A firm builds belt-driven cutting and handling axes and rents most of them out to workshops. Its drive units run in dust and spray, are swapped on site with hand tools, and lie about between hires with their cables off. It needs one AC servo motor, delivered on an adjustable mounting plate with its timing pulley fitted, that drops onto every machine in the fleet. The axes are horizontal, so nothing need be held when power is off. The drive sits in a separate cabinet and sets the signals: 2500 lines with A, B, Z and U, V, W, at 5 V.

We are a motor maker with machining, presswork, winding and electronics assembly. Our regular suppliers cast, forge, mould, extrude, sinter, weld and coat.

| Need | Target or limit |
|---|---|
| Volume | 5,000 a year |
| Rating | 4.5 kW: 21.5 N m at 2000 rpm, 54 N m peak, 380 V drive |
| Shaft loads | 1600 N belt pull at the belt's middle, 800 N end thrust |
| Bearing life (L10) at those loads and full speed | 6,000 h |
| Motor interface | 180 frame: pilot 114.3 h7, four M12 on a 200 mm circle, shaft 35 h6 with 10 mm key |
| Belt | type H, 12.7 mm pitch, 38 mm wide, 18 teeth; middle 55 mm in front of the machine's face |
| Machine's face | six M8 threads, 166 and 217 mm from the shaft, 89.5 and 23 mm above it and 89.5 mm below |
| Belt take-up | at least 18 mm |
| Smaller motor on the same plate | four M8 threads on a 105 mm square |
| Plugs | YD32 with 4 pins, YD28 with 15 pins |
| Room | 270 mm behind the face, 90 mm in front, 170 mm above the shaft, cable plugs apart; plate within 380 x 225 mm |
| Mass, complete | 35 kg |
| Environment | 0 to 40 °C, IP65 with plugs mated |
| Factory cost | 320 euros, with plate and pulley |

## Design

**What the belt does to the shaft**

I start at the pulley, because the belt is fixed. Eighteen teeth of 12.7 mm give a pitch diameter of 72.8 mm, so 54 N m makes 54 / 0.0364 = 1480 N of belt force. The allowed shaft pull is 1600 N. That fits, but leaves little room for pretension, and I return to it in the check.

The pull acts 55 mm in front of the mounting face. I put a 6208 bearing 20 mm behind the face and a 6206 179 mm behind it. The front one then carries 1600 x 234 / 159 = 2355 N and the rear one 755 N. With a basic rating of 29.5 kN the front bearing lasts (29.5 / 2.355)³ million turns, about 16,000 h at 2000 rpm.

One bearing must fix the shaft endways. I choose the rear one, held by two circlips, because the encoder sits beside it and its gap must not wander with heat. The front bearing floats behind a wave washer of 200 N. In the worst direction the rear bearing takes 1000 N of thrust: P = 0.56 x 755 + 1.6 x 1000 = 2020 N, which gives about 7,500 h from a rating of 19.5 kN.

The shaft is C45, 40 mm at the front journal and 35 mm under the pulley. Bending is 1600 x 75 / 6280 = 19 MPa at the bearing and about 20 MPa at the inner end of the keyway. Its seal track needs hardening.

**21.5 N m without a fan**

A fan would allow a shorter motor, but it would clog in dust and needs a guard that hire use would dent. There are 270 mm to use, so I make the active length do the work. A rotor 102 mm across its magnets and 90 mm long needs a gap shear of 21.5 / (2π x 0.051² x 0.09) = 14.6 kPa. That is modest for a closed motor.

I take eight poles and 18 slots. Nine slots with a coil on each tooth would halve the coil count, but 9 slots against 8 poles pull the rotor sideways. Eighteen slots repeat twice round the bore, so the pull cancels. The cogging period is 360 / 72 = 5 degrees. I split the magnets into two rows and offset them by half of that, 2.5 degrees.

Each coil has 19 turns of two 1.18 mm wires, and six coils in series make a phase. I estimate 2.3 N m per ampere, so 9.5 A at rated torque and 9.5 / 2.19 = 4.3 A/mm². A phase is about 0.40 ohm hot, so copper loss is 3 x 9.5² x 0.40 = 108 W. With iron and friction I expect 210 to 240 W and a housing at 80 to 100 °C. Only a test run settles that. Nobody should have to swap 31 kg by that hot metal, so the unit needs heat-insulated carrying grips, placed to balance it within the room allowed.

At 900,000 sheets a year of each kind, stator and rotor laminations are stamped from 0.5 mm M400-50A. Folded polyester film lines, divides and closes the slots, and varnish bonds the winding. The sixteen magnets are glued to flats and wound with 0.3 mm of glass tape. At 2000 rpm each 41 g magnet pulls outward with about 88 N, and the tape sees some 8 MPa.

**A body that hides the mounting screws**

M12 screws on a 200 mm circle lie inside the corners of a 180 mm square, so the body needs a channel along each corner. A cast shell could have them, but would need a large die and draft over 161 mm. An extruded 6063 profile has channels, cooling grooves and screw ports straight from the press, and saw cuts set its length. The cost aim decides for the extrusion. The channel floor is 89 mm from the axis, so an M12 spring washer of 21.1 mm clears it by 0.45 mm.

The stator is shrunk in. The core is 165.25 mm in a 165 H7 bore, 0.18 to 0.34 mm tight over the tolerances. At 200 °C the housing opens by about 0.69 mm, so the core drops in freely. Aluminium outgrows the core by 0.0019 mm per degree, so the loosest fit is used up at 115 °C. The seat wall is 5.8 mm at its thinnest, under the side grooves.

Both shields carry bearings and have thick flanges, so they are gravity die cast in A356 and turned. The front shield's spigot is turned first, and the shield is then held on it for pilot and seal bore, which keeps both true to the bearing. The encoder cover and the power riser are thin and detailed, so they are pressure die cast in A380. O-rings seal all four joints.

**Encoder and plugs**

An optical disc would give 2500 lines directly, but it costs more and dislikes knocks and dirt. I use a magnet on the shaft's end and one board with an angle sensor, which isn't drawn yet. The hub ends 2.5 mm from the board, and a moulded PBT carrier holds the board on the bearing's own bore. The offset that remains is calibrated out on each motor.

The power plug stands on a riser 35.5 mm high. Its solder cups hang below the flange, and the three phase leads and the earth lead need loops there so that the receptacle can be lifted for soldering. The phase leads rise through a grommet, and the earth lead ends on the housing. The encoder plug sits on the cover. Its harness loops behind the board, so the cover can be lifted off and then unplugged. Each receptacle has a tethered rubber cap, since loose caps would be lost on the first hire.

**Plate, spacer and pulley**

The plate is 15 mm S235, 343 x 203 mm. Aluminium would save nearly 5 kg, but the mass limit doesn't need it, and the M12 screws bite directly into the plate. Steel threads survive repeated motor changes better. Six slots run along the belt. An M8 screw can travel 21 mm in the shorter ones. Belt pull bends the plate with 1600 x 47.5 = 76 N m. Forward thrust adds up to 800 x 177 = 142 N m at the first screws, when the motor stands farthest from them. Together that is 34 MPa across the first slots.

The pulley is a catalogue part with a finished bore. A 9 mm spacer between the shaft's shoulder and the hub sets the belt line. The bore is P7 on the h6 shaft, 0.001 to 0.042 mm tight, so the pulley cannot rock on its key when the axis reverses.

**Building it**

The wound stator goes into the hot housing. The rotor, with the rear shield already on it, stands on a tubular anvil under its rear journal, and the housing comes down over it on guides against the magnets' pull. Front shield, seal, key and plate follow. The plate must precede the pulley, whose 80 mm flanges don't pass the 66 mm opening. The pulley is then warmed and pressed on, and the force goes down the shaft to the anvil and through no bearing. Riser, plugs and encoder come last. In service a new pulley is drawn on by the M8 thread in the shaft's end.

**Check against the brief**

- Volume: stamped sheets, an extruded body and castings suit 5,000 a year.
- Rating: to be tested, for heat at 21.5 N m, for 54 N m peak, and for voltage at 2000 rpm, which I estimate at 275 to 300 V between lines.
- Belt pull and thrust: met. Tripled for notches, the shaft's 20 MPa and the plate's 34 MPa stay under the fatigue strengths of C45 and S235, some 200 and 150 MPa. The worst M6 shield screw takes about 0.7 kN, against some 9 kN of preload in class 8.8.
- Bearing life: met, 7,500 h at the rear bearing.
- Motor, belt, machine, smaller-motor and plug interfaces: met. Pilot 114.3 h7, M12 on 200 mm, shaft 35 h6; 18 type H teeth, centred at 55 mm; slots over all six machine threads; M8 on a 105 mm square; YD32 and YD28.
- Signals: not shown. The wiring has A, B, Z, U, V, W and 5 V, but a sensor and line drivers for 2500 lines must be chosen, drawn and tested at 2000 rpm.
- Take-up: met, 21 mm.
- Room: met. 243 mm behind, 79 mm in front, 151 mm above with the power cap on; plate 343 x 203 mm.
- Mass: met, about 31 kg.
- 0 to 40 °C: to be tested with the heat run.
- IP65: missed at the shaft, where the lip seal gives IP54. A V-ring on the shaft, running against a smooth metal face, must shield the lip, and dust and jet tests must prove the pair. To carry it, the shaft's 40 mm part must reach further forward and the spacer be shorter by as much. The body is to be tested.
- Cost: not costed. The extrusion, the magnetic encoder and the catalogue pulley serve it. Parts and hours must be priced against 320 euros before release.

Weak spots: for full peak torque each belt strand must be set between about 740 and 800 N, too fine for hand tools. This stays open: the buyer must allow more shaft pull or less peak torque, and no answer is in yet. The polyester slot film limits the winding to about 130 °C, though the wire would stand more, and no thermal sensor watches it. That gap I don't accept, as a dust-caked motor could char its insulation and start a fire. A thermal switch in the end turns, with reinforced insulation from the winding and its leads taken through the rear shield, must open the encoder's 5 V feed below 130 °C, since no plug pin is free. Tests must show that it stays shut at rated torque in 40 °C air, and that when it opens the drive cuts its power and doesn't restart as the motor cools. The shrink fit has little left above 100 °C. If the heat run takes the housing near 115 °C, a screw must lock the core. Rotor sheets have their own strip, because our dies give one piece a stroke, and the stator's slugs go to scrap. The blackened plate needs oil in wet storage, and spray washes that off, so it must be zinc coated instead.

**Not for hire yet: seal, heat and carrying**

The model that follows still has the bare lip seal, the unwatched winding and nothing to carry it by. All three hold up its release, as do the sensor, the belt's setting, the plate's coating, the tests and the pricing.

design.py (build123d, millimetres) builds the pieces and their assembly, and ends with product, the parts list, where each made piece names the folder of its shop programs. Its other words: bodies: what moves as one, the first standing still; joins: how the copies of a body hold; joints: a tree, each at 0 in the pose drawn; cables: drawn only; order: each copy with the way it comes from, and how far; show: about six seconds of the product at work; stands: false if it is held, hung or bolted down; mounted: what a wall, door or bench holds; part_of: the larger machine; in_place: wound, tied or threaded where it sits; yearly: how many are made in a year; spec: the ratings, loads, sizes and flows of such a product; drives: what moves each axis; tolerances: datums, sizes and fits that matter, by piece. Part 1 of 2:

FILE: design.py
"""Permanent-magnet AC servo motor, 180 frame, 4.5 kW, on a slotted plate with a timing pulley.

Pieces on the motor's axis are built along z, which points to the shaft's end, with y up.
Places along the axis (..._Z) count from the mounting face.
"""
import math

from build123d import *


STOCK, SHIELD_STOCK = 0.5, 1  # on the machined faces of pressure and gravity die castings
SLIP = 0.04  # play of a spigot in its bore
LEAD_IN = 0.8
EDGE_BREAK = 0.5  # on cut edges that a hand meets
BLEND = 1.5  # inside corners of die castings

# Mounting plate
PLATE_LONG, PLATE_HIGH, PLATE_T = 343, 203, 15
PLATE_NEAR = 91  # from the shaft to the near end
PLATE_EDGE, PLATE_CORNER_R = 1, 1.5  # the chamfer on the pulley's side, and the four corners
PLATE_BORE = 66
RECESS_D, RECESS_DEEP = 114.4, 4  # takes the motor's pilot
SPARE_SQUARE, SPARE_M = 105, 8  # tapped holes for a smaller motor
SLOT_W = 10
SLOT_COLUMNS = (166, 217)
SLOT_ROWS = ((89.5, 29), (23, 34), (-89.5, 29))  # height over the shaft, length
AXIS_HIGH = PLATE_HIGH / 2

# Mounting face of the 180 frame: bolt circle 200, pilot 114.3 h7
FRAME = 180
FLANGE_T, FLANGE_CORNER, FLANGE_ROUND = 18, 15, 6
BOLT_CIRCLE, BOLT_HOLE, BOLT_M = 200, 13.5, 12
PILOT_D, PILOT_HIGH = 114.3, 3.2

# Housing
HOUSING_LONG = 161
CHANNEL_WALL, CHANNEL_FLOOR, CHANNEL_BLEND = 58.5, 89, 6  # corner channels, from the axis
RIB_PITCH, RIB_OUTER = 6.8, 52.6  # the outermost groove of a face
GROOVE_W, GROOVE_DEEP = 3, 3.5
LAND_GROOVE_W = 4  # beside the top land
TOP_GROOVES, SIDE_GROOVES = 4, 6  # on each half of a face
CHANNEL_GROOVES, CHANNEL_GROOVE_W, CHANNEL_GROOVE_DEEP = (76.6, 83.2), 2.2, 1.5
EDGE_R = 0.6
STATOR_SEAT_D, REAR_BORE_D = 165, 162
TIE_AT, TIE_M, TIE_CORE, TIE_THREAD = (80, 50), 6, 5, 16  # shield screws, in a pinwheel
TIE_HOLE, TIE_SINK_D = 6.6, 11
HOUSING_Z = -FLANGE_T
REAR_Z = HOUSING_Z - HOUSING_LONG

# Both shields
SPIGOT_LONG = 8
RING_CORD, RING_GROOVE_W, RING_GROOVE_DEEP, RING_FROM = 2, 2.8, 1.5, 2.5  # O-rings on the spigots
RING_BORES = (158, 155, 84)  # front, rear and cover, free: their grooves stretch them by 2.5 to 3%
MOUTH_W, MOUTH_LONG = 0.9, 2  # the lead-in of each bore that an O-ring enters
SHIELD_RIBS, SHIELD_RIB_W = 8, 5
SHIELD_DRAFT = 1

# Front shield, its inside
FRONT_BEARING = (40, 80, 18)  # 6208: bore, outside, width
WAVE_OD, WAVE_ID, WAVE_T, WAVE_HIGH = 79.5, 68, 0.8, 3
SEAL_D, SEAL_W = 62, 7
SEAL_FLOOR_Z, WAVE_SEAT_Z, NOSE_Z, FRONT_BOSS_Z = -5, -8, 2.5, -30
SHAFT_WAY_D = 46
FRONT_SINK = 8.5
FRONT_BEARING_Z = WAVE_SEAT_Z - WAVE_HIGH - FRONT_BEARING[2]

# Rear shield
REAR_T, REAR_SINK, REAR_CORNER_R = 14, 6.5, 1
REAR_BEARING = (30, 62, 16)  # 6206
REAR_BOSS, REAR_SHOULDER, REAR_SHOULDER_D = 11, 8, 54
BORE_CLIP_D, BORE_CLIP_T, BORE_CLIP_SLOT = 65, 2, 2.15  # DIN 472, 62 x 2
CARRIER_SEAT = -15
COVER_BORE_D, COVER_SPIGOT_LONG, COVER_SPIGOT_BORE = 90, 7, 80
COVER_GROOVE_DEEP = 1.65  # a lighter squeeze, so that the cover goes on and off by hand
COVER_THREAD, COVER_DRILL = 10.5, 12
REAR_BEARING_Z = REAR_Z + REAR_SHOULDER - REAR_BEARING[2]
COVER_Z = REAR_Z - REAR_T

# Encoder cover; heights count from its seat
COVER_D, COVER_LONG, COVER_BACK, COVER_BASE = 130, 50, 47, 5
COVER_BODY_D, COVER_DISC_D, COVER_WALL = 120, 88, 3.5
COVER_DRAFT = 0.6
FIN_PITCH, FIN_GAP, FIN_GAPS = 6.5, 3.1, 11  # on each side
CORNER_WALL, SCOOP_R = 37.5, 6
COVER_SCREW_R, COVER_BOSS, COVER_CORE, COVER_HOLE = 55, 15, 4.2, 4.5
COVER_POCKET_END, PEDESTAL_POCKET = 30.5, (14.5, 21.5, 58.5)  # cored between its two walls and under the pedestal
HARNESS_STEP, HARNESS_LONG, HARNESS_W = 62, 33, 23
PEDESTAL, PEDESTAL_TOP, PEDESTAL_GAP = 44, 88.5, 2
PEDESTAL_AT = -PEDESTAL_GAP - PEDESTAL / 2

# Power riser
RISER_Z, RISER_FOOT, RISER_TOP, RISER_HIGH, RISER_R = -153.5, 48.5, 45, 35.5, 2
RISER_FLOOR, RISER_CORE_D, RISER_CORE_AT, RISER_CORE_DEEP = 4, 5.5, 18.5, 22.5
RISER_SCREW_AT, RISER_HOLE = 13, 4.5
WINDOW_LONG, WINDOW_W = 34, 18  # in the riser's floor
LEAD_HOLE_Z, LEAD_HOLE_D, EARTH_Z = -161, 15, -145
GROMMET_BORE, GROMMET_D, GROMMET_GRIP, GROMMET_LIP = 11.5, 17, 9.5, 1.3
LUG_T, LUG_REACH, LUG_HIGH = 0.8, 7.5, 10  # the earth lug
RISER_RING_BORE = 39  # an O-ring in its foot
RISER_RING_R = (RISER_RING_BORE + RING_CORD) / 2

# Receptacles of the YD series: shell, flange, square of the holes, bore, rear barrel
POWER_PLUG = (37, 41, 33, 31, 27)  # YD32, 4 pins
SIGNAL_PLUG = (34, 39, 32, 28, 26)  # YD28, 15 pins
PLUG_HIGH, PLUG_FLANGE_T, PLUG_BARREL, PLUG_HOLE = 22, 3, 5, 3.4
PLUG_PITCH, PLUG_TURNS = 2, 6
INSERT_TOP, PIN_TOP, CUP_END = 5, 19.5, -11
POWER_PIN_D, POWER_PIN_R = 4, 7
SIGNAL_PIN_D, SIGNAL_PIN_RINGS = 1.5, ((9, 10), (4, 5))  # radius and count
PLUG_SCREW_THREAD, PLUG_SCREW_DRILL, PLUG_BOSS_R, PLUG_LAND = 7, 9, 3, 2
CAP_HIGH, CAP_WALL, CAP_LIP, CAP_TAB = 16, 2, 0.8, 9
TETHER_W, TETHER_T = 8, 1.2
PAD_T, PAD_SET = 2, 1.55  # the tether ends in the receptacle's gasket: free and squeezed
POWER_Y = FRAME / 2 + RISER_HIGH
SIGNAL_Z = COVER_Z + PEDESTAL_AT

LABEL_LONG, LABEL_W, LABEL_Z, STICKER_D, STICKER_Z, FILM_T = 41, 31.5, -83.2, 11, -56.8, 0.2
COVER_LABEL_D = 78

# Stator: 18 slots
SHEET, SHEETS = 0.5, 180
STACK = SHEET * SHEETS
STACK_Z = -140  # its rear end
SHRINK_FIT = 0.25  # the housing goes on at 200 C; it outgrows the core by 0.0019 a degree, and the least fit still grips at 115 C
STATOR_D, STATOR_BORE = STATOR_SEAT_D + SHRINK_FIT, 104
SLOTS, TOOTH_W, SLOT_MOUTH = 18, 10, 3
SLOT_SHOULDER, SLOT_FLOOR, SLOT_R = 54, 71, 1.5  # from the axis
WELD_NOTCHES, WELD_NOTCH_R, WELD_NOTCH_FROM = 6, 1.5, 30
LINER_T, LINER_CUFF = 0.25, 3
WEDGE_T = 0.35
SEPARATOR_AT, SEPARATOR_T, SEPARATOR_CUFF = 63.5, 0.25, 6  # between the two coils of a slot
FOLD_R, FOLD_LAP = 1, 4.5  # wedge and separator are folded to a U, whose legs lap the liner
LAYERS = ((SLOT_SHOULDER + WEDGE_T, SEPARATOR_AT - 0.4), (SEPARATOR_AT + SEPARATOR_T, SLOT_FLOOR - LINER_T))  # inner and outer coil side, from the axis
END_STRAIGHT, END_SLANT, END_HIGH = 6.5, 20, 26  # end turns, from the core
PAPER_T, PAPER_FROM, PAPER_W = 0.25, LINER_CUFF + 0.2, 16.5  # phase paper between the layers of the end turns; it laps the separators
LINK_D, LINK_HIGH, LINK_RADII = 2, 7, (59.3, 62.5, 65.7)  # sleeved links behind the rear end turns
LACING_T, LACING_W, LACING_PLAY = 0.3, 2, 0.2
SLOT_STEP = 360 / SLOTS
# The coils of each phase, in series; those of the opposite sense are connected in reverse, which the links don't tell
PHASES = {"U": (0, 2, 7, 9, 11, 16), "V": (-1, 4, 6, 8, 13, 15), "W": (1, 3, 5, 10, 12, 14)}

# Rotor: 8 poles in two rows
POLES, ROWS, ROW_SKEW = 8, 2, 2.5
ROTOR_D, ROTOR_FLAT, ROTOR_EAR_D, ROTOR_BORE = 102, 46.5, 100.8, 45
MAGNET_W, MAGNET_PLAY, BAND_T = 34, 0.4, 0.3
VENT_D, VENT_R, VENT_ANGLE = 8, 33, ROW_SKEW / 2  # off the poles' middles: the second row's sheets are turned over, and two pins through the vents set the skew
CORE_PIN_WALL, CORE_PIN_TAPER, CORE_PIN_SLOT = 1.5, 1.8, 1  # ISO 8752, 8 x 90
BALANCE_D, BALANCE_T = 100, 6

# Shaft: 35 h6 with a key to DIN 6885
SHAFT_D, SHAFT_END_Z, SHAFT_STEP_Z, SHAFT_STEP_R = 35, 65, 5, 0.8
END_M, END_THREAD, END_DRILL, END_SINK = 8, 16, 20, 9.5
COLLAR_D, CORE_SEAT_D, NECK_D = 50, ROTOR_BORE + 0.08, 37
JOURNAL_FIT = 0.007  # the middle of k5; the bearings' C3 clearance takes up this fit and the rotor's heat
FRONT_JOURNAL_D, REAR_JOURNAL_D = FRONT_BEARING[0] + JOURNAL_FIT, REAR_BEARING[0] + JOURNAL_FIT
SHAFT_CLIP_D, SHAFT_CLIP_T, SHAFT_CLIP_SLOT = 28.6, 1.5, 1.6  # DIN 471, 30 x 1.5
JOURNAL_END_Z, TAIL_D, HUB_Z, STUB_D, STUB_LONG = -192, 14, -204, 7.99, 6
STUB_FLAT, STUB_FLAT_FROM = 3.5, 1  # clocks the encoder's hub: from the axis, and from the shoulder
CENTRE_D = 3  # the centre hole in the stub
KEY_W, KEY_HIGH, KEY_LONG, KEY_Z, KEY_DEEP = 10, 8, 50, 36, 5
KEY_ANGLE = 190

# Timing pulley, ISO 5294 type H for a 38.1 belt; heights count from the hub's end
PULLEY_Z, PULLEY_LONG, PULLEY_HUB_D = 14, 65, 58
PULLEY_BORE = SHAFT_D - 0.03  # the middle of P7: it is warmed and pressed on, with the shaft's rear end on an anvil
TEETH, TIP_D = 18, 71.4
GAP_FLOOR, GAP_DEEP, GAP_FLANK, GAP_FLOOR_R, GAP_TIP_R = 4.19, 3.05, 20, 1.2, 1.6  # the standard's groove
TEETH_FROM, TEETH_TO = 20, 62
HUB_KEYWAY = 20.8  # from the axis
SET_AT, SET_M = 9, 8
GUIDE_D, GUIDE_FLAT_D, GUIDE_SEAT_D, GUIDE_T, GUIDE_FLARE = 80, 72, 62, 1.5, 10
PEEN_D, PEEN_HIGH = 63.4, 1.1
SPACER_D, SPACER_BORE, SPACER_KEYWAY = 48, SHAFT_D + 0.1, KEY_W + 0.2  # between the shaft's shoulder and the pulley: it sets the belt's line
SPACER_LONG = PULLEY_Z - SHAFT_STEP_Z

# Magnetic encoder, 2500 lines
HUB_D, HUB_LONG, HUB_BORE, HUB_BORE_DEEP, HUB_SET_AT = 14, 11.5, 8, 7, 3
DISC_D, DISC_T, DISC_SEAT_D = 10, 2.5, 10.05
SENSOR_GAP = 2.5  # from the hub to the board; the sensor stands in it, and the wave washer pushes the rotor's end play into it
BOARD_D, BOARD_T, BOARD_FLAT, BOARD_SCREW_R, BOARD_HOLE = 54, 1.6, 24, 23, 3
PEG_D, PEG_LONG, PEG_POST_D, PEG_HOLE, PEG_SLOT = 2.05, 2.4, 3.4, 2.1, 3.1  # two pegs centre the board, one in a hole and one in a slot
BOARD_Z = HUB_Z - HUB_LONG - SENSOR_GAP  # the side with the parts
CARRIER_D, CARRIER_WALL, CARRIER_SCREW_R, CARRIER_HOLE = 79, 2.5, 35.8, 3.4
CARRIER_PILOT_D, CARRIER_PILOT, CARRIER_DECK_BORE, POST_D, POST_HIGH, POST_HOLE = 61.95, 2, 22, 6, 8, 2
CARRIER_Z = REAR_Z + CARRIER_SEAT
CARRIER_HIGH = CARRIER_Z - BOARD_Z
CARRIER_THREAD, CARRIER_DRILL = 9, 11
SOCKET_W, SOCKET_DEEP, SOCKET_HIGH, SOCKET_Y, SOCKET_PITCH = 22, 4.1, 4.3, 20.9, 1.25  # JST GH, 15 ways
SOCKET_WAYS = "SHIELD VIN GND B_N B_P A_P A_N Z_N Z_P V_N V_P U_P U_N W_N W_P".split()  # from way 1, which lies toward +x
SIGNAL_WAYS = "SHIELD VIN GND A_P B_P Z_P A_N B_N Z_N U_P V_P W_P U_N V_N W_N".split()  # the encoder receptacle, from pin 1

BASE = (Align.CENTER, Align.CENTER, Align.MIN)
HANG = (Align.CENTER, Align.CENTER, Align.MAX)


def polar(r, angle):
    return r * math.cos(math.radians(angle)), r * math.sin(math.radians(angle))


def pinwheel(x, y):
    return [(x, y), (-y, x), (-x, -y), (y, -x)]


def square(side):
    return pinwheel(side / 2, side / 2)


def lean(depth, angle):
    return depth * math.tan(math.radians(angle))


BOLTS = pinwheel(*polar(BOLT_CIRCLE / 2, 45))
TIES = pinwheel(*TIE_AT)
PORTS = pinwheel(*TIE_AT[::-1])  # the housing's four unused screw ports
COVER_SCREWS = pinwheel(*polar(COVER_SCREW_R, 45))
CARRIER_SCREWS = pinwheel(CARRIER_SCREW_R, 0)
BOARD_SCREWS = [polar(BOARD_SCREW_R, a) for a in (30, 150, 270)]
BOARD_PEGS = [(BOARD_SCREW_R, 0), (-BOARD_SCREW_R, 0)]
RISER_SCREWS = (-RISER_SCREW_AT, RISER_SCREW_AT)
PLATE_SLOTS = [(x, y, length) for x in SLOT_COLUMNS for y, length in SLOT_ROWS]


def outline(points, plane=Plane.XY):
    """A closed outline; a third number rounds that corner."""
    with BuildSketch(plane) as sketch:
        Polygon(*[p[:2] for p in points], align=None)
        for x, y, radius in (p for p in points if len(p) > 2):
            fillet(sketch.vertices().sort_by_distance((x, y))[0], radius)
    return sketch.sketch


def half_section(points):
    """Radius and height of a round piece, to be revolved about z."""
    return outline(points, Plane.XZ)


def band(inner, outer, low, high):
    return half_section([(inner, low), (outer, low), (outer, high), (inner, high)])


def core_pin(d, start, end, draft=2):
    """A cored hole, d across at its mouth."""
    with BuildPart() as pin:
        revolve(half_section([(0, start), (d / 2, start), (d / 2 - lean(abs(end - start), draft), end, BLEND), (0, end)]), Axis.Z)
    return pin.part


def spigot_swarf(d, face, way, length, groove_deep=RING_GROOVE_DEEP):
    """What the lathe takes off a shield's face and spigot, with the O-ring's groove; way: +1 or -1 along z."""
    r, groove = (d - SLIP) / 2, d / 2 - groove_deep
    rise = [(FRAME, 0), (r, 0), (r, RING_FROM), (groove, RING_FROM), (groove, RING_FROM + RING_GROOVE_W), (r, RING_FROM + RING_GROOVE_W),
            (r, length - LEAD_IN), (r - LEAD_IN, length), (r - 7, length), (r - 7, length + 3), (FRAME, length + 3)]
    return half_section([(x, face + way * h) for x, h in rise])


def body_outline():
    """The square body with its four corner channels."""
    with BuildSketch() as sketch:
        Rectangle(FRAME, 2 * CHANNEL_WALL)
        Rectangle(2 * CHANNEL_WALL, FRAME)
        Circle(CHANNEL_FLOOR)
        fillet([v for v in sketch.vertices() if max(abs(v.X), abs(v.Y)) < FRAME / 2 - 1], CHANNEL_BLEND)
    return sketch.sketch


def housing_profile():
    """The extruded section: grooved faces, a wide land on top, eight screw ports."""
    with BuildSketch() as sketch:
        add(body_outline())
        for face in (0, 90, 180, 270):
            count = TOP_GROOVES if face == 0 else SIDE_GROOVES  # the underside is like the sides
            with Locations(Rot(Z=face)):
                for k in range(count):
                    width = LAND_GROOVE_W if face == 0 and k == count - 1 else GROOVE_W
                    with Locations(*[(side * (RIB_OUTER - k * RIB_PITCH), FRAME / 2) for side in (-1, 1)]):
                        Rectangle(width, 2 * GROOVE_DEEP, mode=Mode.SUBTRACT)
                with Locations(*[(side * CHANNEL_WALL, y) for side in (-1, 1) for y in CHANNEL_GROOVES]):
                    Rectangle(2 * CHANNEL_GROOVE_DEEP, CHANNEL_GROOVE_W, mode=Mode.SUBTRACT)
        fillet([v for v in sketch.vertices() if max(abs(v.X), abs(v.Y)) > CHANNEL_GROOVES[0] - CHANNEL_GROOVE_W], EDGE_R)
        Circle(REAR_BORE_D / 2 - 1, mode=Mode.SUBTRACT)
        with Locations(*TIES, *PORTS):
            Circle(TIE_CORE / 2, mode=Mode.SUBTRACT)
    return sketch.sketch


def make_housing():
    seat, rear, shoulder = STATOR_SEAT_D / 2, REAR_BORE_D / 2, STACK_Z - HOUSING_Z
    with BuildPart() as housing:
        extrude(housing_profile(), amount=HOUSING_LONG, dir=(0, 0, -1))
        # stator seat with its shoulder, both registers, and lead-ins for the O-rings
        revolve(half_section([(0, 0), (seat + MOUTH_W, 0), (seat, -MOUTH_LONG), (seat, shoulder), (rear, shoulder), (rear, MOUTH_LONG - HOUSING_LONG),
                              (rear + MOUTH_W, -HOUSING_LONG), (0, -HOUSING_LONG)]), Axis.Z, mode=Mode.SUBTRACT)
        with Locations(*[(x, y, z) for x, y in TIES for z in (0, TIE_THREAD - HOUSING_LONG)]):
            Cylinder(TIE_M / 2, TIE_THREAD, align=HANG, mode=Mode.SUBTRACT)
        # under the riser: the leads' hole, two M4 for the riser and one for the earth lug
        with BuildSketch(Plane.XZ.offset(-FRAME / 2)):
            with Locations((0, LEAD_HOLE_Z - HOUSING_Z)):
                Circle(LEAD_HOLE_D / 2)
            with Locations((0, EARTH_Z - HOUSING_Z), *[(x, RISER_Z - HOUSING_Z) for x in RISER_SCREWS]):
                Circle(2)
        extrude(amount=FRAME / 4, mode=Mode.SUBTRACT)
    return housing.part


def shield_ribs(inner, outer, floor, top, count, start=0):
    """Radial ribs of a die casting, from the height floor to top."""
    with BuildPart() as ribs:
        with BuildSketch(Plane.XY.offset(floor)):
            with PolarLocations((inner + outer) / 2, count, start):
                Rectangle(outer - inner, SHIELD_RIB_W)
        extrude(amount=top - floor, taper=3)
    return ribs.part


def front_shield_casting():
    """The flange as it leaves the die, its middle still closed."""
    s, half, cut = SHIELD_STOCK, FRAME / 2, FRAME / 2 - FLANGE_CORNER
    back, end, boss, pilot, nose = -FLANGE_T - s, -FLANGE_T - SPIGOT_LONG - s, FRONT_BOSS_Z - s, PILOT_HIGH + s, NOSE_Z + s
    with BuildPart() as casting:
        corners = [(*p, FLANGE_ROUND) for pair in zip(pinwheel(half, cut), pinwheel(cut, half)) for p in pair]
        extrude(outline(corners, Plane.XY.offset(back)), amount=s - back, taper=SHIELD_DRAFT)
        revolve(band(0, 80, back, s), Axis.Z, mode=Mode.SUBTRACT)
        # seal boss, recess, pilot, spigot, web and bearing boss
        revolve(half_section([(22, WAVE_SEAT_Z - s), (21.5, -3, BLEND), (0, -3), (0, nose), (35.5, nose), (36, -3, BLEND),
                              (52, -3, BLEND), (52.5, pilot), (58, pilot), (58.2, s, BLEND), (86, s), (86, back), (83.7, back, BLEND), (83.3, end), (78, end),
                              (77.2, -5, 3), (60, -5, 3), (55, -8, 3), (46.5, -8, 3), (45.5, boss), (39.3, boss), (38.4, WAVE_SEAT_Z - s, BLEND)]), Axis.Z)
        add(shield_ribs(43, 80, -4, -16, SHIELD_RIBS, 22.5))
        add(shield_ribs(34, 55, -4, 1, 4, 45))
        with Locations(*PORTS):
            add(core_pin(TIE_SINK_D, back, -5), mode=Mode.SUBTRACT)
    return casting.part


def make_front_shield():
    pilot, seal, way, seat = PILOT_D / 2, SEAL_D / 2, SHAFT_WAY_D / 2, FRONT_BEARING[1] / 2
    with BuildPart() as shield:
        add(front_shield_casting())
        revolve(spigot_swarf(STATOR_SEAT_D, -FLANGE_T, -1, SPIGOT_LONG), Axis.Z, mode=Mode.SUBTRACT)
        # mounting face and pilot, seal bore, bearing seat
        revolve(half_section([(0, 6), (FRAME, 6), (FRAME, 0), (pilot, 0), (pilot, PILOT_HIGH - 0.5), (pilot - 0.5, PILOT_HIGH), (45, PILOT_HIGH), (45, NOSE_Z),
                              (seal + 0.3, NOSE_Z), (seal, NOSE_Z - 1), (seal, SEAL_FLOOR_Z), (way, SEAL_FLOOR_Z), (way, WAVE_SEAT_Z), (seat, WAVE_SEAT_Z),
                              (seat, FRONT_BOSS_Z + LEAD_IN), (seat + LEAD_IN, FRONT_BOSS_Z), (50, FRONT_BOSS_Z), (50, FRONT_BOSS_Z - 2), (0, FRONT_BOSS_Z - 2)]),
                Axis.Z, mode=Mode.SUBTRACT)
        with Locations(*BOLTS):
            Hole(BOLT_HOLE / 2)
        with Locations(*TIES):
            CounterBoreHole(TIE_HOLE / 2, TIE_SINK_D / 2, FRONT_SINK)
    return shield.part


def rear_shield_casting():
    """The rear shield as it leaves the die, its middle still closed."""
    s, room = SHIELD_STOCK, COVER_SPIGOT_BORE / 2
    back, end, boss, seat = -REAR_T - s, SPIGOT_LONG + s, REAR_BOSS + s, CARRIER_SEAT - s
    spigot = back - COVER_SPIGOT_LONG
    with BuildPart() as casting:
        with BuildSketch(Plane.XY.offset(s)) as rim:
            add(body_outline())
            fillet([v for v in rim.vertices() if max(abs(v.X), abs(v.Y)) > FRAME / 2 - 1], REAR_CORNER_R)
        extrude(amount=back - s, taper=SHIELD_DRAFT)
        revolve(band(0, 80, back, s), Axis.Z, mode=Mode.SUBTRACT)
        # bearing boss, web, spigots for housing and cover
        revolve(half_section([(0, REAR_SHOULDER - s), (0, boss), (35.5, boss), (36.5, -9, 3), (76, -9, 3), (76.8, end), (81.8, end), (82.2, s, BLEND), (85, s), (85, back),
                              (46.2, back, BLEND), (45.8, spigot), (room - 1, spigot), (room - 1.3, seat, BLEND), (30.3, seat), (29.4, REAR_SHOULDER - s, BLEND)]), Axis.Z)
        add(shield_ribs(34, 79, -10, -1, SHIELD_RIBS))
        with BuildSketch(Plane.XY.offset(-10)):  # bosses for the screws of cover and encoder
            with Locations(*COVER_SCREWS):
                Circle(5.5)
            with Locations(*CARRIER_SCREWS):
                Circle(4.5)
        extrude(amount=11, taper=3)
        with Locations(*PORTS):
            add(core_pin(TIE_SINK_D, s, -9), mode=Mode.SUBTRACT)
    return casting.part


def make_rear_shield():
    seat, shoulder, room = REAR_BEARING[1] / 2, REAR_SHOULDER_D / 2, COVER_SPIGOT_BORE / 2
    clip, end = REAR_SHOULDER - REAR_BEARING[2], -REAR_T - COVER_SPIGOT_LONG - 2
    with BuildPart() as shield:
        add(rear_shield_casting())
        revolve(spigot_swarf(REAR_BORE_D, 0, 1, SPIGOT_LONG), Axis.Z, mode=Mode.SUBTRACT)
        revolve(spigot_swarf(COVER_BORE_D, -REAR_T, -1, COVER_SPIGOT_LONG, COVER_GROOVE_DEEP), Axis.Z, mode=Mode.SUBTRACT)
        # bearing seat with its shoulder and circlip groove, seat of the encoder
        revolve(half_section([(0, REAR_BOSS + 2), (room, REAR_BOSS + 2), (room, REAR_BOSS), (shoulder, REAR_BOSS), (shoulder, REAR_SHOULDER), (seat, REAR_SHOULDER),
                              (seat, clip), (BORE_CLIP_D / 2, clip), (BORE_CLIP_D / 2, clip - BORE_CLIP_SLOT), (seat, clip - BORE_CLIP_SLOT),
                              (seat, CARRIER_SEAT + LEAD_IN), (seat + LEAD_IN, CARRIER_SEAT), (room, CARRIER_SEAT), (room, end), (0, end)]), Axis.Z, mode=Mode.SUBTRACT)
        with Locations(*[Pos(x, y, -REAR_T) * Rot(X=180) for x, y in TIES]):
            CounterBoreHole(TIE_HOLE / 2, TIE_SINK_D / 2, REAR_SINK)
        # the rear face's outline and the counterbores' mouths; the front edge lies flush on the housing
        rear_edges = shield.edges().filter_by(Plane.XY).filter_by_position(Axis.Z, -REAR_T - 0.1, -REAR_T + 0.1)
        chamfer([e for e in rear_edges if math.hypot((e @ 0).X, (e @ 0).Y) > COVER_D / 2], EDGE_BREAK)
        with Locations(*[(x, y, -REAR_T) for x, y in COVER_SCREWS]):
            add(tapped(4, 0.7, COVER_THREAD, COVER_DRILL), mode=Mode.SUBTRACT)
        with Locations(*[(x, y, CARRIER_SEAT) for x, y in CARRIER_SCREWS]):
            add(tapped(3, 0.5, CARRIER_THREAD, CARRIER_DRILL), mode=Mode.SUBTRACT)
    return shield.part


def tapped(m, pitch, thread, drilled):
    """A blind tapped hole along +z, with the point of its drill."""
    core = round(m - pitch, 1) / 2
    with BuildPart() as hole:
        revolve(half_section([(0, 0), (m / 2, 0), (m / 2, thread), (core, thread), (core, drilled), (0, drilled + lean(core, 20))]), Axis.Z)
    return hole.part


def pedestal_plane(height):
    """Level planes on the encoder cover's pedestal, looking up."""
    return Plane(origin=(0, height, PEDESTAL_AT), x_dir=(0, 0, 1), z_dir=(0, 1, 0))


def plug_room(plug):
    """The opening under a receptacle, with a boss for each of its screws"""
    with BuildSketch() as room:
        Rectangle(plug[1] - 2 * PLUG_LAND, plug[1] - 2 * PLUG_LAND)
        with Locations(*square(plug[2] + 5)):
            RectangleRounded(5 + 2 * PLUG_BOSS_R, 5 + 2 * PLUG_BOSS_R, PLUG_BOSS_R, mode=Mode.SUBTRACT)
        fillet([v for v in room.vertices() if max(abs(v.X), abs(v.Y)) > plug[2] / 2 + 1], 1.4)
    return room.sketch


def pedestal_core():
    """The way for the harness, from the pedestal's top into the cover"""
    with BuildPart() as core:
        extrude(pedestal_plane(PEDESTAL_TOP + STOCK) * plug_room(SIGNAL_PLUG), amount=HARNESS_STEP - PEDESTAL_TOP - STOCK, taper=0.7)
        with BuildSketch(pedestal_plane(HARNESS_STEP)):
            RectangleRounded(HARNESS_LONG, HARNESS_W, 2)
        extrude(amount=COVER_BORE_D / 3 - HARNESS_STEP, taper=1.5)
    return core.part


def cover_room():
    """The encoder's room"""
    with BuildPart() as room:
        revolve(half_section([(0, STOCK), (COVER_BORE_D / 2 - 0.3, STOCK), (COVER_BORE_D / 2 - 1.6, COVER_WALL - COVER_LONG, 5), (0, COVER_WALL - COVER_LONG)]), Axis.Z)
    return room.part


def encoder_cover_casting():
    """The finned cup as it leaves the die."""
    rim, body, disc, side = COVER_D / 2, COVER_BODY_D / 2, COVER_DISC_D / 2, lean(COVER_BACK, COVER_DRAFT)
    gaps = [(k - FIN_GAPS // 2) * FIN_PITCH for k in range(FIN_GAPS)]
    with BuildPart() as casting:
        revolve(half_section([(0, STOCK), (rim, STOCK), (rim - side, 2.5 - COVER_BACK, 1.5), (body + 1, -COVER_BACK, 1.5),
                              (disc, -COVER_LONG, 20), (0, -COVER_LONG)]), Axis.Z)
        with BuildSketch(Plane.XY.offset(-COVER_BASE)):  # fins run square to the four sides
            for face in (0, 90, 180, 270):
                with Locations(Rot(Z=face)):
                    with Locations(*[(x, math.sqrt(body**2 - x**2) + 6) for x in gaps if face or abs(x) > PEDESTAL / 2]):
                        RectangleRounded(FIN_GAP, 12, 1.2)
            with Locations(*square(2 * CORNER_WALL + 30)):  # the four corners are cut back for the screws
                RectangleRounded(30, 30, 2)
        extrude(amount=-COVER_LONG, taper=-COVER_DRAFT, mode=Mode.SUBTRACT)
        with Locations(*[(x, y, -COVER_BASE) for x, y in COVER_SCREWS]):  # a boss in each corner, and a scoop behind it for the screw's head
            Cone(SCOOP_R - 1.2, SCOOP_R - 1, COVER_BOSS - COVER_BASE, align=HANG)
        with Locations(*[(x, y, -COVER_BOSS) for x, y in COVER_SCREWS]):
            Cone(SCOOP_R + side, SCOOP_R, COVER_LONG, align=HANG, mode=Mode.SUBTRACT)
        with Locations(*COVER_SCREWS):  # leads for the drill
            add(core_pin(COVER_CORE, STOCK, COVER_WALL - COVER_BOSS), mode=Mode.SUBTRACT)
        with BuildSketch(Plane.XY.offset(-PEDESTAL_GAP)):
            with Locations((0, PEDESTAL_TOP - 10)):
                Rectangle(PEDESTAL + side, 50)
        pedestal = extrude(amount=-PEDESTAL, taper=COVER_DRAFT, mode=Mode.PRIVATE)
        add(split(pedestal, pedestal_plane(PEDESTAL_TOP + STOCK), Keep.BOTTOM, mode=Mode.PRIVATE))
        with BuildSketch(Plane.XY.offset(STOCK)) as pockets:  # between the two walls
            Circle(body - COVER_WALL)
            Circle(COVER_BORE_D / 2 + COVER_WALL, mode=Mode.SUBTRACT)
            with Locations(*square(2 * COVER_POCKET_END + 30)):
                Rectangle(30, 30, mode=Mode.SUBTRACT)
            inner, outer, top = PEDESTAL_POCKET
            with Locations((0, top)):
                Rectangle(2 * outer, 10, align=(Align.CENTER, Align.MAX))
            Rectangle(2 * inner, COVER_D, align=(Align.CENTER, Align.MIN), mode=Mode.SUBTRACT)
            fillet(pockets.vertices(), 2)
        extrude(amount=COVER_WALL - COVER_BACK - STOCK, taper=1.2, mode=Mode.SUBTRACT)
        add([cover_room(), pedestal_core()], mode=Mode.SUBTRACT)
    return casting.part


def make_encoder_cover():
    bore = COVER_BORE_D / 2
    with BuildPart() as cover:
        add(encoder_cover_casting())
        revolve(half_section([(0, 2), (COVER_D, 2), (COVER_D, 0), (bore + MOUTH_W, 0), (bore, -MOUTH_LONG), (bore, -COVER_SPIGOT_LONG - 1), (0, -COVER_SPIGOT_LONG - 1)]),
                Axis.Z, mode=Mode.SUBTRACT)  # seat and register
        split(bisect_by=pedestal_plane(PEDESTAL_TOP), keep=Keep.BOTTOM)
        with Locations(*COVER_SCREWS):
            Hole(COVER_HOLE / 2, COVER_BOSS + 1)
        with Locations(*[pedestal_plane(PEDESTAL_TOP).location * Pos(x, y) * Rot(X=180) for x, y in square(SIGNAL_PLUG[2])]):
            add(tapped(3, 0.5, PLUG_SCREW_THREAD, PLUG_SCREW_DRILL), mode=Mode.SUBTRACT)
    return cover.part


def riser_casting():
    """The riser as it leaves the die, z up from its foot."""
    top = RISER_HIGH + STOCK
    with BuildPart() as casting:
        with BuildSketch(Plane.XY.offset(-STOCK)):
            RectangleRounded(RISER_FOOT, RISER_FOOT, RISER_R + 1)
        with BuildSketch(Plane.XY.offset(top)):
            RectangleRounded(RISER_TOP, RISER_TOP, RISER_R)
        loft()
        extrude(Plane.XY.offset(top) * plug_room(POWER_PLUG), amount=RISER_FLOOR - top, taper=1.3, mode=Mode.SUBTRACT)
        fillet(casting.edges().filter_by_position(Axis.Z, RISER_FLOOR - 0.1, RISER_FLOOR + 0.1), 0.5)
        with BuildSketch(Plane.XY.offset(RISER_FLOOR)):
            SlotOverall(WINDOW_LONG, WINDOW_W)
        extrude(amount=-RISER_FLOOR - STOCK, taper=3, mode=Mode.SUBTRACT)
        with Locations(*square(2 * RISER_CORE_AT)):  # the corners are cored from the foot
            add(core_pin(RISER_CORE_D, -STOCK, RISER_CORE_DEEP), mode=Mode.SUBTRACT)
    return casting.part


def make_power_riser():
    with BuildPart() as riser:
        add(riser_casting())
        Box(2 * RISER_FOOT, 2 * RISER_FOOT, RISER_HIGH, align=BASE, mode=Mode.INTERSECT)
        revolve(band(RISER_RING_R - RING_GROOVE_W / 2, RISER_RING_R + RING_GROOVE_W / 2, 0, RING_GROOVE_DEEP), Axis.Z, mode=Mode.SUBTRACT)
        with Locations(*[(0, y, RISER_FLOOR) for y in RISER_SCREWS]):
            Hole(RISER_HOLE / 2, RISER_FLOOR + 1)
        with Locations(*[Pos(x, y, RISER_HIGH) * Rot(X=180) for x, y in square(POWER_PLUG[2])]):
            add(tapped(3, 0.5, PLUG_SCREW_THREAD, PLUG_SCREW_DRILL), mode=Mode.SUBTRACT)
    return riser.part


def slot_side(x, inset=0):
    """Half the width of a stator slot at x from the axis, between teeth with parallel flanks."""
    return lean(x, SLOT_STEP / 2) - (TOOTH_W / 2 + inset) / math.cos(math.radians(SLOT_STEP / 2))


def slot_corners():
    upper = [(STATOR_BORE / 2 - 1, SLOT_MOUTH / 2), (SLOT_SHOULDER, SLOT_MOUTH / 2), (SLOT_SHOULDER, slot_side(SLOT_SHOULDER)), (SLOT_FLOOR, slot_side(SLOT_FLOOR), SLOT_R)]
    return [(x, -y, *r) for x, y, *r in upper] + upper[::-1]


def make_stator_lamination():
    with BuildPart() as lamination:
        with BuildSketch():
            Circle(STATOR_D / 2)
            Circle(STATOR_BORE / 2, mode=Mode.SUBTRACT)
            with PolarLocations(0, SLOTS):
                add(outline(slot_corners()), mode=Mode.SUBTRACT)
            with PolarLocations(STATOR_D / 2, WELD_NOTCHES, WELD_NOTCH_FROM):  # the stack's weld seams lie in these
                Circle(WELD_NOTCH_R, mode=Mode.SUBTRACT)
        extrude(amount=SHEET)
    return lamination.part


def slot_film(back, tips, thickness, radius, inset, cuff):
    """Film folded to a U, inset from the slot's flanks. back and tips: where its back lies and its legs end, from the axis."""
    inner_back, inner_tips = back + math.copysign(thickness, tips - back), tips + thickness * math.sin(math.radians(SLOT_STEP / 2))
    upper = [(back, slot_side(back, inset), radius), (tips, slot_side(tips, inset)),
             (inner_tips, slot_side(inner_tips, inset + thickness)), (inner_back, slot_side(inner_back, inset + thickness), radius - thickness)]
    with BuildPart() as film:
        extrude(outline(upper + [(x, -y, *r) for x, y, *r in upper[::-1]]), amount=STACK / 2 + cuff, both=True)
    return film.part


LINER = (SLOT_FLOOR, SLOT_SHOULDER, LINER_T, SLOT_R, 0, LINER_CUFF)
WEDGE = (SLOT_SHOULDER, SLOT_SHOULDER + FOLD_LAP, WEDGE_T, FOLD_R, LINER_T, LINER_CUFF)
SEPARATOR = (SEPARATOR_AT, SEPARATOR_AT + FOLD_LAP, SEPARATOR_T, FOLD_R, LINER_T, SEPARATOR_CUFF)


def make_slot_liner():
    return slot_film(*LINER)


def make_slot_wedge():
    return slot_film(*WEDGE)


def make_slot_separator():
    return slot_film(*SEPARATOR)


def coil_section(near, far, angle, z):
    upper = [(x, slot_side(x, LINER_T + WEDGE_T) - corner) for x, corner in ((near, FOLD_R), (near + FOLD_R, 0), (far - SLOT_R, 0), (far, SLOT_R))]
    return outline([(x, -y) for x, y in upper] + upper[::-1], Plane.XY.offset(z).rotated((0, 0, angle)))


def make_stator_coil():
    """A lap coil of 19 turns over two slots: one side lies in the inner layer, the other in the outer."""
    straight, slant, high = (STACK / 2 + h for h in (END_STRAIGHT, END_SLANT, END_HIGH))
    with BuildPart() as coil:
        for (near, far), way in zip(LAYERS, (1, -1)):
            steps = [(way * SLOT_STEP * (1 - k / 3), straight + (slant - straight) * k / 3) for k in range(4)]
            loft([coil_section(near, far, a, z) for a, z in [(a, -z) for a, z in steps[::-1]] + steps], ruled=True)
        near, far = LAYERS[0][0], LAYERS[1][1]
        for end in (1, -1):  # the knuckles, where the wire crosses from layer to layer
            loft([coil_section(near + inset, far - inset, 0, end * z) for inset, z in ((0, slant), (0.5, high - 3), (2, high - 1), (4, high))], ruled=True)
    return coil.part


def make_phase_paper():
    """From the core's face. Every crossing of two coils has this tape between them; its ends lap by a slot's pitch"""
    with BuildPart() as paper:
        revolve(band(SEPARATOR_AT - PAPER_T, SEPARATOR_AT, PAPER_FROM, PAPER_FROM + PAPER_W), Axis.Z)
    return paper.part


def make_lacing(high):
    """From the core's face: a stitch round the end turns at each tooth, and the tape's run from stitch to stitch."""
    near, far, run = LAYERS[0][0] - LACING_PLAY, LAYERS[1][1] + LACING_PLAY, (END_STRAIGHT + END_SLANT) / 2
    with BuildPart() as stitch:
        with BuildSketch(Plane.XZ):
            with Locations(((near + far) / 2, (PAPER_FROM + high) / 2)):
                RectangleRounded(far - near + 2 * LACING_T, high - PAPER_FROM + 2 * LACING_T, 2 * LACING_T)
                Rectangle(far - near, high - PAPER_FROM, mode=Mode.SUBTRACT)
        extrude(amount=LACING_W / 2, both=True)
    with BuildPart() as lacing:
        revolve(band(far, far + 1.5 * LACING_T, run - LACING_W / 2, run + LACING_W / 2), Axis.Z)
        with PolarLocations(0, SLOTS, SLOT_STEP / 2):
            add(stitch.part)
    return lacing.part


def make_front_lacing():
    return make_lacing(PAPER_FROM + PAPER_W)


def make_rear_lacing():
    """It takes in the links."""
    return make_lacing(END_HIGH + LINK_HIGH + LINK_D / 2)


def make_rotor_lamination():
    with BuildPart() as lamination:
        with BuildSketch():
            Circle(ROTOR_EAR_D / 2)
            with PolarLocations(ROTOR_FLAT + 5, POLES):  # a flat for each magnet, between low ears
                Rectangle(10, MAGNET_W + MAGNET_PLAY, mode=Mode.SUBTRACT)
            with PolarLocations(VENT_R, POLES, VENT_ANGLE):
                Circle(VENT_D / 2, mode=Mode.SUBTRACT)
            Circle(ROTOR_BORE / 2, mode=Mode.SUBTRACT)
        extrude(amount=SHEET)
    return lamination.part


def make_rotor_magnet():
    with BuildPart() as magnet:
        with BuildSketch():
            with Locations((-ROTOR_FLAT, 0)):
                Circle(ROTOR_D / 2)
            Rectangle(10, MAGNET_W, align=(Align.MIN, Align.CENTER), mode=Mode.INTERSECT)
        extrude(amount=STACK / ROWS)
    return magnet.part


def make_rotor_band():
    with BuildPart() as sleeve:
        revolve(band(ROTOR_D / 2, ROTOR_D / 2 + BAND_T, 0, STACK), Axis.Z)
    return sleeve.part


def make_balance_ring():
    """Its rim is drilled to balance the rotor."""
    bore, rim = ROTOR_BORE / 2, BALANCE_D / 2
    with BuildPart() as ring:
        revolve(half_section([(bore, 0.5), (bore + 0.5, 0), (rim - 0.5, 0), (rim, 0.5), (rim, BALANCE_T - 0.5), (rim - 0.5, BALANCE_T), (bore + 0.5, BALANCE_T), (bore, BALANCE_T - 0.5)]), Axis.Z)
    return ring.part


COLLAR_Z = STACK_Z + STACK + BALANCE_T
CORE_SEAT_Z = STACK_Z - BALANCE_T - 2
# Radius and place along the shaft, from the collar to each end
SHAFT_FRONT = [(COLLAR_D / 2, FRONT_BEARING_Z - 0.5), (COLLAR_D / 2 - 0.5, FRONT_BEARING_Z), (FRONT_JOURNAL_D / 2, FRONT_BEARING_Z, 0.8), (FRONT_JOURNAL_D / 2, SHAFT_STEP_Z - 2),
               (FRONT_JOURNAL_D / 2 - 0.8, SHAFT_STEP_Z), (SHAFT_D / 2, SHAFT_STEP_Z, SHAFT_STEP_R), (SHAFT_D / 2, SHAFT_END_Z - 1), (SHAFT_D / 2 - 1, SHAFT_END_Z)]
SHAFT_REAR = [(COLLAR_D / 2, COLLAR_Z + 0.5), (COLLAR_D / 2 - 0.5, COLLAR_Z), (CORE_SEAT_D / 2, COLLAR_Z, 0.5), (CORE_SEAT_D / 2, CORE_SEAT_Z + 1.5), (CORE_SEAT_D / 2 - 0.6, CORE_SEAT_Z),
              (NECK_D / 2, CORE_SEAT_Z, 2), (NECK_D / 2, REAR_BEARING_Z + REAR_BEARING[2]), (REAR_JOURNAL_D / 2, REAR_BEARING_Z + REAR_BEARING[2], 0.8),
              (REAR_JOURNAL_D / 2, JOURNAL_END_Z + LEAD_IN), (REAR_JOURNAL_D / 2 - LEAD_IN, JOURNAL_END_Z), (TAIL_D / 2, JOURNAL_END_Z, 2), (TAIL_D / 2, HUB_Z),
              (STUB_D / 2, HUB_Z, 0.5), (STUB_D / 2, HUB_Z - STUB_LONG + 0.5), (STUB_D / 2 - 0.4, HUB_Z - STUB_LONG)]


def make_shaft():
    tail = HUB_Z - STUB_LONG
    with BuildPart() as shaft:
        revolve(half_section([(0, tail + lean(CENTRE_D / 2, 60)), (CENTRE_D / 2, tail), *SHAFT_REAR[::-1], *SHAFT_FRONT,
                              (END_SINK / 2, SHAFT_END_Z), (0, SHAFT_END_Z - lean(END_SINK / 2, 60))]), Axis.Z)
        revolve(band(SHAFT_CLIP_D / 2, NECK_D / 2, REAR_BEARING_Z - SHAFT_CLIP_SLOT, REAR_BEARING_Z), Axis.Z, mode=Mode.SUBTRACT)
        with Locations(Pos(Z=SHAFT_END_Z) * Rot(X=180)):
            add(tapped(END_M, 1.25, END_THREAD, END_DRILL), mode=Mode.SUBTRACT)
        with BuildSketch(Plane.YZ.offset(SHAFT_D / 2 - KEY_DEEP)):
            with Locations((0, KEY_Z)):
                SlotOverall(KEY_LONG, KEY_W, rotation=90)
        extrude(amount=KEY_HIGH, mode=Mode.SUBTRACT)
        with Locations((STUB_FLAT, 0, HUB_Z - STUB_FLAT_FROM)):
            Box(STUB_D, STUB_D, STUB_LONG, align=(Align.MIN, Align.CENTER, Align.MAX), mode=Mode.SUBTRACT)
    return shaft.part


def make_pulley_spacer():
    bore, rim = SPACER_BORE / 2, SPACER_D / 2
    with BuildPart() as spacer:
        revolve(half_section([(bore, SHAFT_STEP_R), (bore + SHAFT_STEP_R, 0), (rim - 0.5, 0), (rim, 0.5), (rim, SPACER_LONG - 0.5), (rim - 0.5, SPACER_LONG),
                              (bore + SHAFT_STEP_R, SPACER_LONG), (bore, SPACER_LONG - SHAFT_STEP_R)]), Axis.Z)
        Box(HUB_KEYWAY, SPACER_KEYWAY, SPACER_LONG, align=(Align.MIN, Align.CENTER, Align.MIN), mode=Mode.SUBTRACT)
    return spacer.part


def make_mounting_plate():
    with BuildPart() as plate:
        with BuildSketch():
            with Locations((PLATE_LONG / 2 - PLATE_NEAR, 0)):
                RectangleRounded(PLATE_LONG, PLATE_HIGH, PLATE_CORNER_R)
            Circle(PLATE_BORE / 2, mode=Mode.SUBTRACT)
            for x, y, length in PLATE_SLOTS:
                with Locations((x, y)):
                    SlotOverall(length, SLOT_W, mode=Mode.SUBTRACT)
        extrude(amount=PLATE_T)
        chamfer(plate.faces().sort_by(Axis.Z)[-1].edges(), PLATE_EDGE)
        Cylinder(RECESS_D / 2, RECESS_DEEP, align=BASE, mode=Mode.SUBTRACT)
        chamfer(plate.faces().sort_by(Axis.Z)[0].edges(), EDGE_BREAK)
        for places, m in ((BOLTS, BOLT_M), (square(SPARE_SQUARE), SPARE_M)):
            with Locations(*[(x, y, PLATE_T) for x, y in places]):
                CounterSinkHole(m / 2, m / 2 + 0.5, counter_sink_angle=90)
    return plate.part


def make_encoder_hub():
    """From the shaft's shoulder, z = 0, back to the magnet."""
    bore, rim, disc = HUB_BORE / 2, HUB_D / 2, DISC_SEAT_D / 2
    with BuildPart() as hub:
        revolve(half_section([(0, -HUB_BORE_DEEP), (bore, -HUB_BORE_DEEP), (bore, -0.5), (bore + 0.5, 0), (rim, 0), (rim, 0.3 - HUB_LONG), (rim - 0.3, -HUB_LONG),
                              (disc, -HUB_LONG), (disc, DISC_T - HUB_LONG), (0, DISC_T - HUB_LONG)]), Axis.Z)
        with Locations(*[Pos(Z=-HUB_SET_AT) * Rot(Z=a) * Rot(Y=90) for a in (0, 90)]):
            Cylinder(1.5, HUB_D, align=BASE, mode=Mode.SUBTRACT)
    return hub.part


def board_peg():
    """Its post stops short of the board, which only the three screwed posts carry."""
    post, peg, step, end = PEG_POST_D / 2, PEG_D / 2, 0.3 - POST_HIGH, -POST_HIGH - PEG_LONG
    with BuildPart() as part:
        revolve(half_section([(0, 0), (post, 0), (post - 0.15, step), (peg, step), (peg, end + 0.6), (peg - 0.35, end), (0, end)]), Axis.Z)
    return part.part

def make_encoder_carrier():
    """An insulating hat over the rear bearing; the board stands on three posts of its deck, centred by two pegs."""
    w, brim, pilot, deck = CARRIER_WALL, CARRIER_D / 2, CARRIER_PILOT_D / 2, POST_HIGH - CARRIER_HIGH
    with BuildPart() as carrier:
        revolve(half_section([(pilot, 0), (brim, 0), (brim - 0.1, -w), (pilot + 0.3, -w, 0.6), (pilot - 0.2, deck, w + 1), (CARRIER_DECK_BORE / 2, deck), (CARRIER_DECK_BORE / 2 + 0.1, deck + w),
                              (pilot - 0.2 - w, deck + w, 1), (pilot - w + 0.5, CARRIER_PILOT), (pilot - 0.5, CARRIER_PILOT), (pilot, CARRIER_PILOT - 0.5)]), Axis.Z)
        with Locations(*[(x, y, deck) for x, y in BOARD_SCREWS]):
            Cone(POST_D / 2 - 0.15, POST_D / 2, POST_HIGH, align=HANG)
        fillet(carrier.edges(Select.LAST).group_by(Axis.Z)[-1], 0.8)
        with Locations(*[(x, y, deck) for x, y in BOARD_PEGS]):
            add(board_peg())
        fillet(carrier.edges(Select.LAST).group_by(Axis.Z)[-1], 0.8)
        with Locations(*[(x, y, deck) for x, y in BOARD_SCREWS]):
            Cone(POST_HOLE / 2 + 0.05, POST_HOLE / 2 - 0.05, POST_HIGH, align=HANG, mode=Mode.SUBTRACT)
        with Locations(*CARRIER_SCREWS):
            Cone(CARRIER_HOLE / 2 + 0.05, CARRIER_HOLE / 2, w, align=HANG, mode=Mode.SUBTRACT)
    return carrier.part


def make_encoder_board():
    with BuildPart() as board:
        with BuildSketch():
            Circle(BOARD_D / 2)
            with Locations((0, BOARD_FLAT + 5)):
                Rectangle(BOARD_D, 10, mode=Mode.SUBTRACT)
            with Locations(*BOARD_SCREWS):
                Circle(BOARD_HOLE / 2, mode=Mode.SUBTRACT)
            with Locations(BOARD_PEGS[0]):
                Circle(PEG_HOLE / 2, mode=Mode.SUBTRACT)
            with Locations(BOARD_PEGS[1]):
                SlotOverall(PEG_SLOT, PEG_HOLE, mode=Mode.SUBTRACT)
        extrude(amount=BOARD_T)
    return board.part


# Bought parts
BALLS, BALL_SHARE = 9, 0.3  # a ball's diameter, of the difference between a bearing's diameters


def pulley_teeth():
    root, tip = TIP_D / 2 - GAP_DEEP, TIP_D / 2
    mouth = GAP_FLOOR / 2 + lean(GAP_DEEP + 1, GAP_FLANK)
    with BuildSketch(Plane.XY.offset(TEETH_FROM)) as teeth:
        Circle(tip)
        with PolarLocations(0, TEETH):
            add(outline([(root, -GAP_FLOOR / 2, GAP_FLOOR_R), (tip + 1, -mouth), (tip + 1, mouth), (root, GAP_FLOOR / 2, GAP_FLOOR_R)]), mode=Mode.SUBTRACT)
        fillet([v for v in teeth.vertices() if math.hypot(v.X, v.Y) > tip - 0.01], GAP_TIP_R)
    return teeth.sketch


def pulley_flange(z, way):
    """A flange's section: flat beside the teeth, flared outside them; way: +1 or -1 along z."""
    faces = []
    for h in (0, GUIDE_T):
        knee = GUIDE_FLAT_D / 2 - lean(h, GUIDE_FLARE / 2)
        faces.append([(GUIDE_SEAT_D / 2, z + way * h), (knee, z + way * h), (GUIDE_D / 2, z + way * (h + lean(GUIDE_D / 2 - knee, GUIDE_FLARE)))])
    return half_section(faces[0] + faces[1][::-1])


def make_timing_pulley():
    """With both flanges, which a peened lip holds."""
    bore, hub, peen = PULLEY_BORE / 2, PULLEY_HUB_D / 2, PEEN_D / 2
    low, high = TEETH_FROM - GUIDE_T - PEEN_HIGH, TEETH_TO + GUIDE_T + PEEN_HIGH
    with BuildPart() as pulley:
        extrude(pulley_teeth(), amount=TEETH_TO - TEETH_FROM)
        revolve(half_section([(0, 0), (hub - 1, 0), (hub, 1), (hub, low), (peen, low), (peen, high), (hub, high), (hub, PULLEY_LONG), (0, PULLEY_LONG)]), Axis.Z)
        revolve(pulley_flange(TEETH_FROM, -1), Axis.Z)
        revolve(pulley_flange(TEETH_TO, 1), Axis.Z)
        revolve(half_section([(0, 0), (bore + 0.5, 0), (bore, 0.5), (bore, PULLEY_LONG - 0.5), (bore + 0.5, PULLEY_LONG), (0, PULLEY_LONG)]), Axis.Z, mode=Mode.SUBTRACT)
        Box(HUB_KEYWAY, KEY_W, PULLEY_LONG, align=(Align.MIN, Align.CENTER, Align.MIN), mode=Mode.SUBTRACT)  # DIN 6885
        with Locations(*[Pos(Z=SET_AT) * Rot(Z=a) * Rot(Y=90) for a in (0, 90)]):
            Cylinder(SET_M / 2, PULLEY_HUB_D, align=BASE, mode=Mode.SUBTRACT)
    return pulley.part


def make_board_socket():
    with BuildPart() as socket:
        Box(SOCKET_W, SOCKET_DEEP, SOCKET_HIGH, align=BASE)
        with Locations((0, 1, 0.5)):
            Box(SOCKET_W - 2, SOCKET_DEEP, SOCKET_HIGH - 1, align=BASE, mode=Mode.SUBTRACT)
    return socket.part


def make_harness_plug():
    with BuildPart() as plug:
        with Locations((0, 2, 0.5)):
            Box(SOCKET_W - 1.95, SOCKET_DEEP + 2, SOCKET_HIGH - 1, align=BASE)
    return plug.part


def insert_side(barrel):
    """The insert's outline, with the collar that holds it in the shell"""
    r = barrel / 2 - 1.5
    return [(0, -PLUG_BARREL), (r, -PLUG_BARREL), (r, 0), (r + 1, 0), (r + 1, 2), (r, 2), (r, INSERT_TOP)]


def make_receptacle_shell(plug):
    shell, flange, holes, bore, barrel = plug
    crest, start = shell / 2, PLUG_HIGH - 1.5 - PLUG_TURNS * PLUG_PITCH
    thread = [(crest - dr, start + (k + dz) * PLUG_PITCH) for k in range(PLUG_TURNS) for dr, dz in ((1.1, 0.1), (0, 0.45), (0, 0.6), (1.1, 0.95))]
    with BuildPart() as part:
        with BuildSketch():
            RectangleRounded(flange, flange, (flange - holes) / 2)
            with Locations(*square(holes)):
                Circle(PLUG_HOLE / 2, mode=Mode.SUBTRACT)
        extrude(amount=PLUG_FLANGE_T)
        revolve(half_section([(0, -PLUG_BARREL), (barrel / 2, -PLUG_BARREL), (barrel / 2, 0), (crest - 1.1, 0), *thread, (crest, PLUG_HIGH - 0.9), (crest - 0.9, PLUG_HIGH), (0, PLUG_HIGH)]), Axis.Z)
        revolve(half_section([*insert_side(barrel), (bore / 2, INSERT_TOP), (bore / 2, PLUG_HIGH - 0.6), (bore / 2 + 0.6, PLUG_HIGH), (0, PLUG_HIGH)]), Axis.Z, mode=Mode.SUBTRACT)
        with Locations((-bore / 2, 0, INSERT_TOP)):  # the key
            Box(2.4, 2, PLUG_HIGH - INSERT_TOP - 2, align=BASE)
    return part.part


POWER_PINS = pinwheel(-POWER_PIN_R, 0)
SIGNAL_PINS = [polar(r, 180 + 360 * k / count) for r, count in SIGNAL_PIN_RINGS for k in range(count)]


def make_receptacle_insert(plug, pins, d):
    with BuildPart() as insert:
        revolve(half_section([*insert_side(plug[4]), (0, INSERT_TOP)]), Axis.Z)
        with Locations(*pins):
            add(make_pin(d), mode=Mode.SUBTRACT)
    return insert.part


def make_pin(d):
    """A contact pin with its solder cup, and a collar in the insert."""
    r = d / 2
    with BuildPart() as pin:
        revolve(half_section([(0, CUP_END + 3), (0.7 * r, CUP_END + 3), (0.7 * r, CUP_END), (r, CUP_END), (r, -1), (r + 0.6, -1), (r + 0.6, 1), (r, 1), (r, PIN_TOP, 0.8 * r), (0, PIN_TOP)]), Axis.Z)
    return pin.part


def dust_cap(plug, place, bends):
    """Cap, tether and gasket in one piece. place: the middle of the cap's top, its tab toward +x; bends: points that the tether passes."""
    shell, flange, holes, _, barrel = plug
    wall = shell / 2 + CAP_WALL
    with BuildPart() as cup:
        revolve(half_section([(0, -0.3), (wall - 4, -0.3), (wall - 3.7, 0), (wall + CAP_LIP, 0), (wall + CAP_LIP, -CAP_WALL), (wall, -CAP_WALL), (wall - 0.2, -CAP_HIGH),
                              (shell / 2 + 0.3, -CAP_HIGH), (shell / 2 - 0.2, 2 - CAP_HIGH), (shell / 2 - 0.2, -CAP_WALL), (0, -CAP_WALL)]), Axis.Z)
        with BuildSketch():
            with Locations((wall + 1.5, 0)):
                RectangleRounded(CAP_TAB, CAP_TAB, 3)
        extrude(amount=0.5 - CAP_WALL)
    lip = Plane(place)
    path = Edge.make_spline([(0, flange / 2 - 1, PAD_SET / 2), *bends, lip.from_local_coords((1 - wall, 0, -CAP_WALL / 2))], [(0, 1, 0), lip.x_dir])
    sections, end = [], lip.y_dir if lip.y_dir.Y < 0 else -lip.y_dir
    for t in (k / 16 for k in range(17)):
        along, across = path % t, Vector(1, 0, 0) * (1 - t) + end * t
        sections.append(Plane(path @ t, across - along * along.dot(across), along) * Face.make_rect(TETHER_W, TETHER_T))
    with BuildPart() as cap:
        with BuildSketch():
            RectangleRounded(flange, flange, (flange - holes) / 2)
            Circle(barrel / 2 + 0.5, mode=Mode.SUBTRACT)
            with Locations(*square(holes)):
                Circle(PLUG_HOLE / 2, mode=Mode.SUBTRACT)
        extrude(amount=PAD_T)
        loft(sections, ruled=True)
        add(cup.part.moved(place))
    return cap.part


def make_power_cap():
    return dust_cap(POWER_PLUG, Pos(45, 38, 0) * Rot(X=-22) * Rot(Y=25), [(3, 28, 2), (14, 36, 8)])


def make_encoder_cap():
    return dust_cap(SIGNAL_PLUG, Pos(Z=PAD_SET + PLUG_HIGH + CAP_WALL) * Rot(Z=235), [(2, 27, 2.5), (9, 31, 13), (14.5, 22, 23.5)])


def make_label():
    with BuildPart() as label:
        with BuildSketch():
            RectangleRounded(LABEL_LONG, LABEL_W, 1.5)
        extrude(amount=FILM_T)
    return label.part


def make_sticker(d):
    with BuildPart() as sticker:
        Cylinder(d / 2, FILM_T, align=BASE)
    return sticker.part


def make_inner_ring(bearing):
    """With the balls."""
    bore, outside, width = bearing
    shoulder = 0.35 * bore + 0.15 * outside
    with BuildPart() as ring:
        revolve(half_section([(bore / 2, 0, 1), (shoulder, 0), (shoulder, width), (bore / 2, width, 1)]), Axis.Z)
        with Locations((0, 0, width / 2)):
            with PolarLocations((bore + outside) / 4, BALLS):
                Sphere(BALL_SHARE * (outside - bore) / 2)
    return ring.part
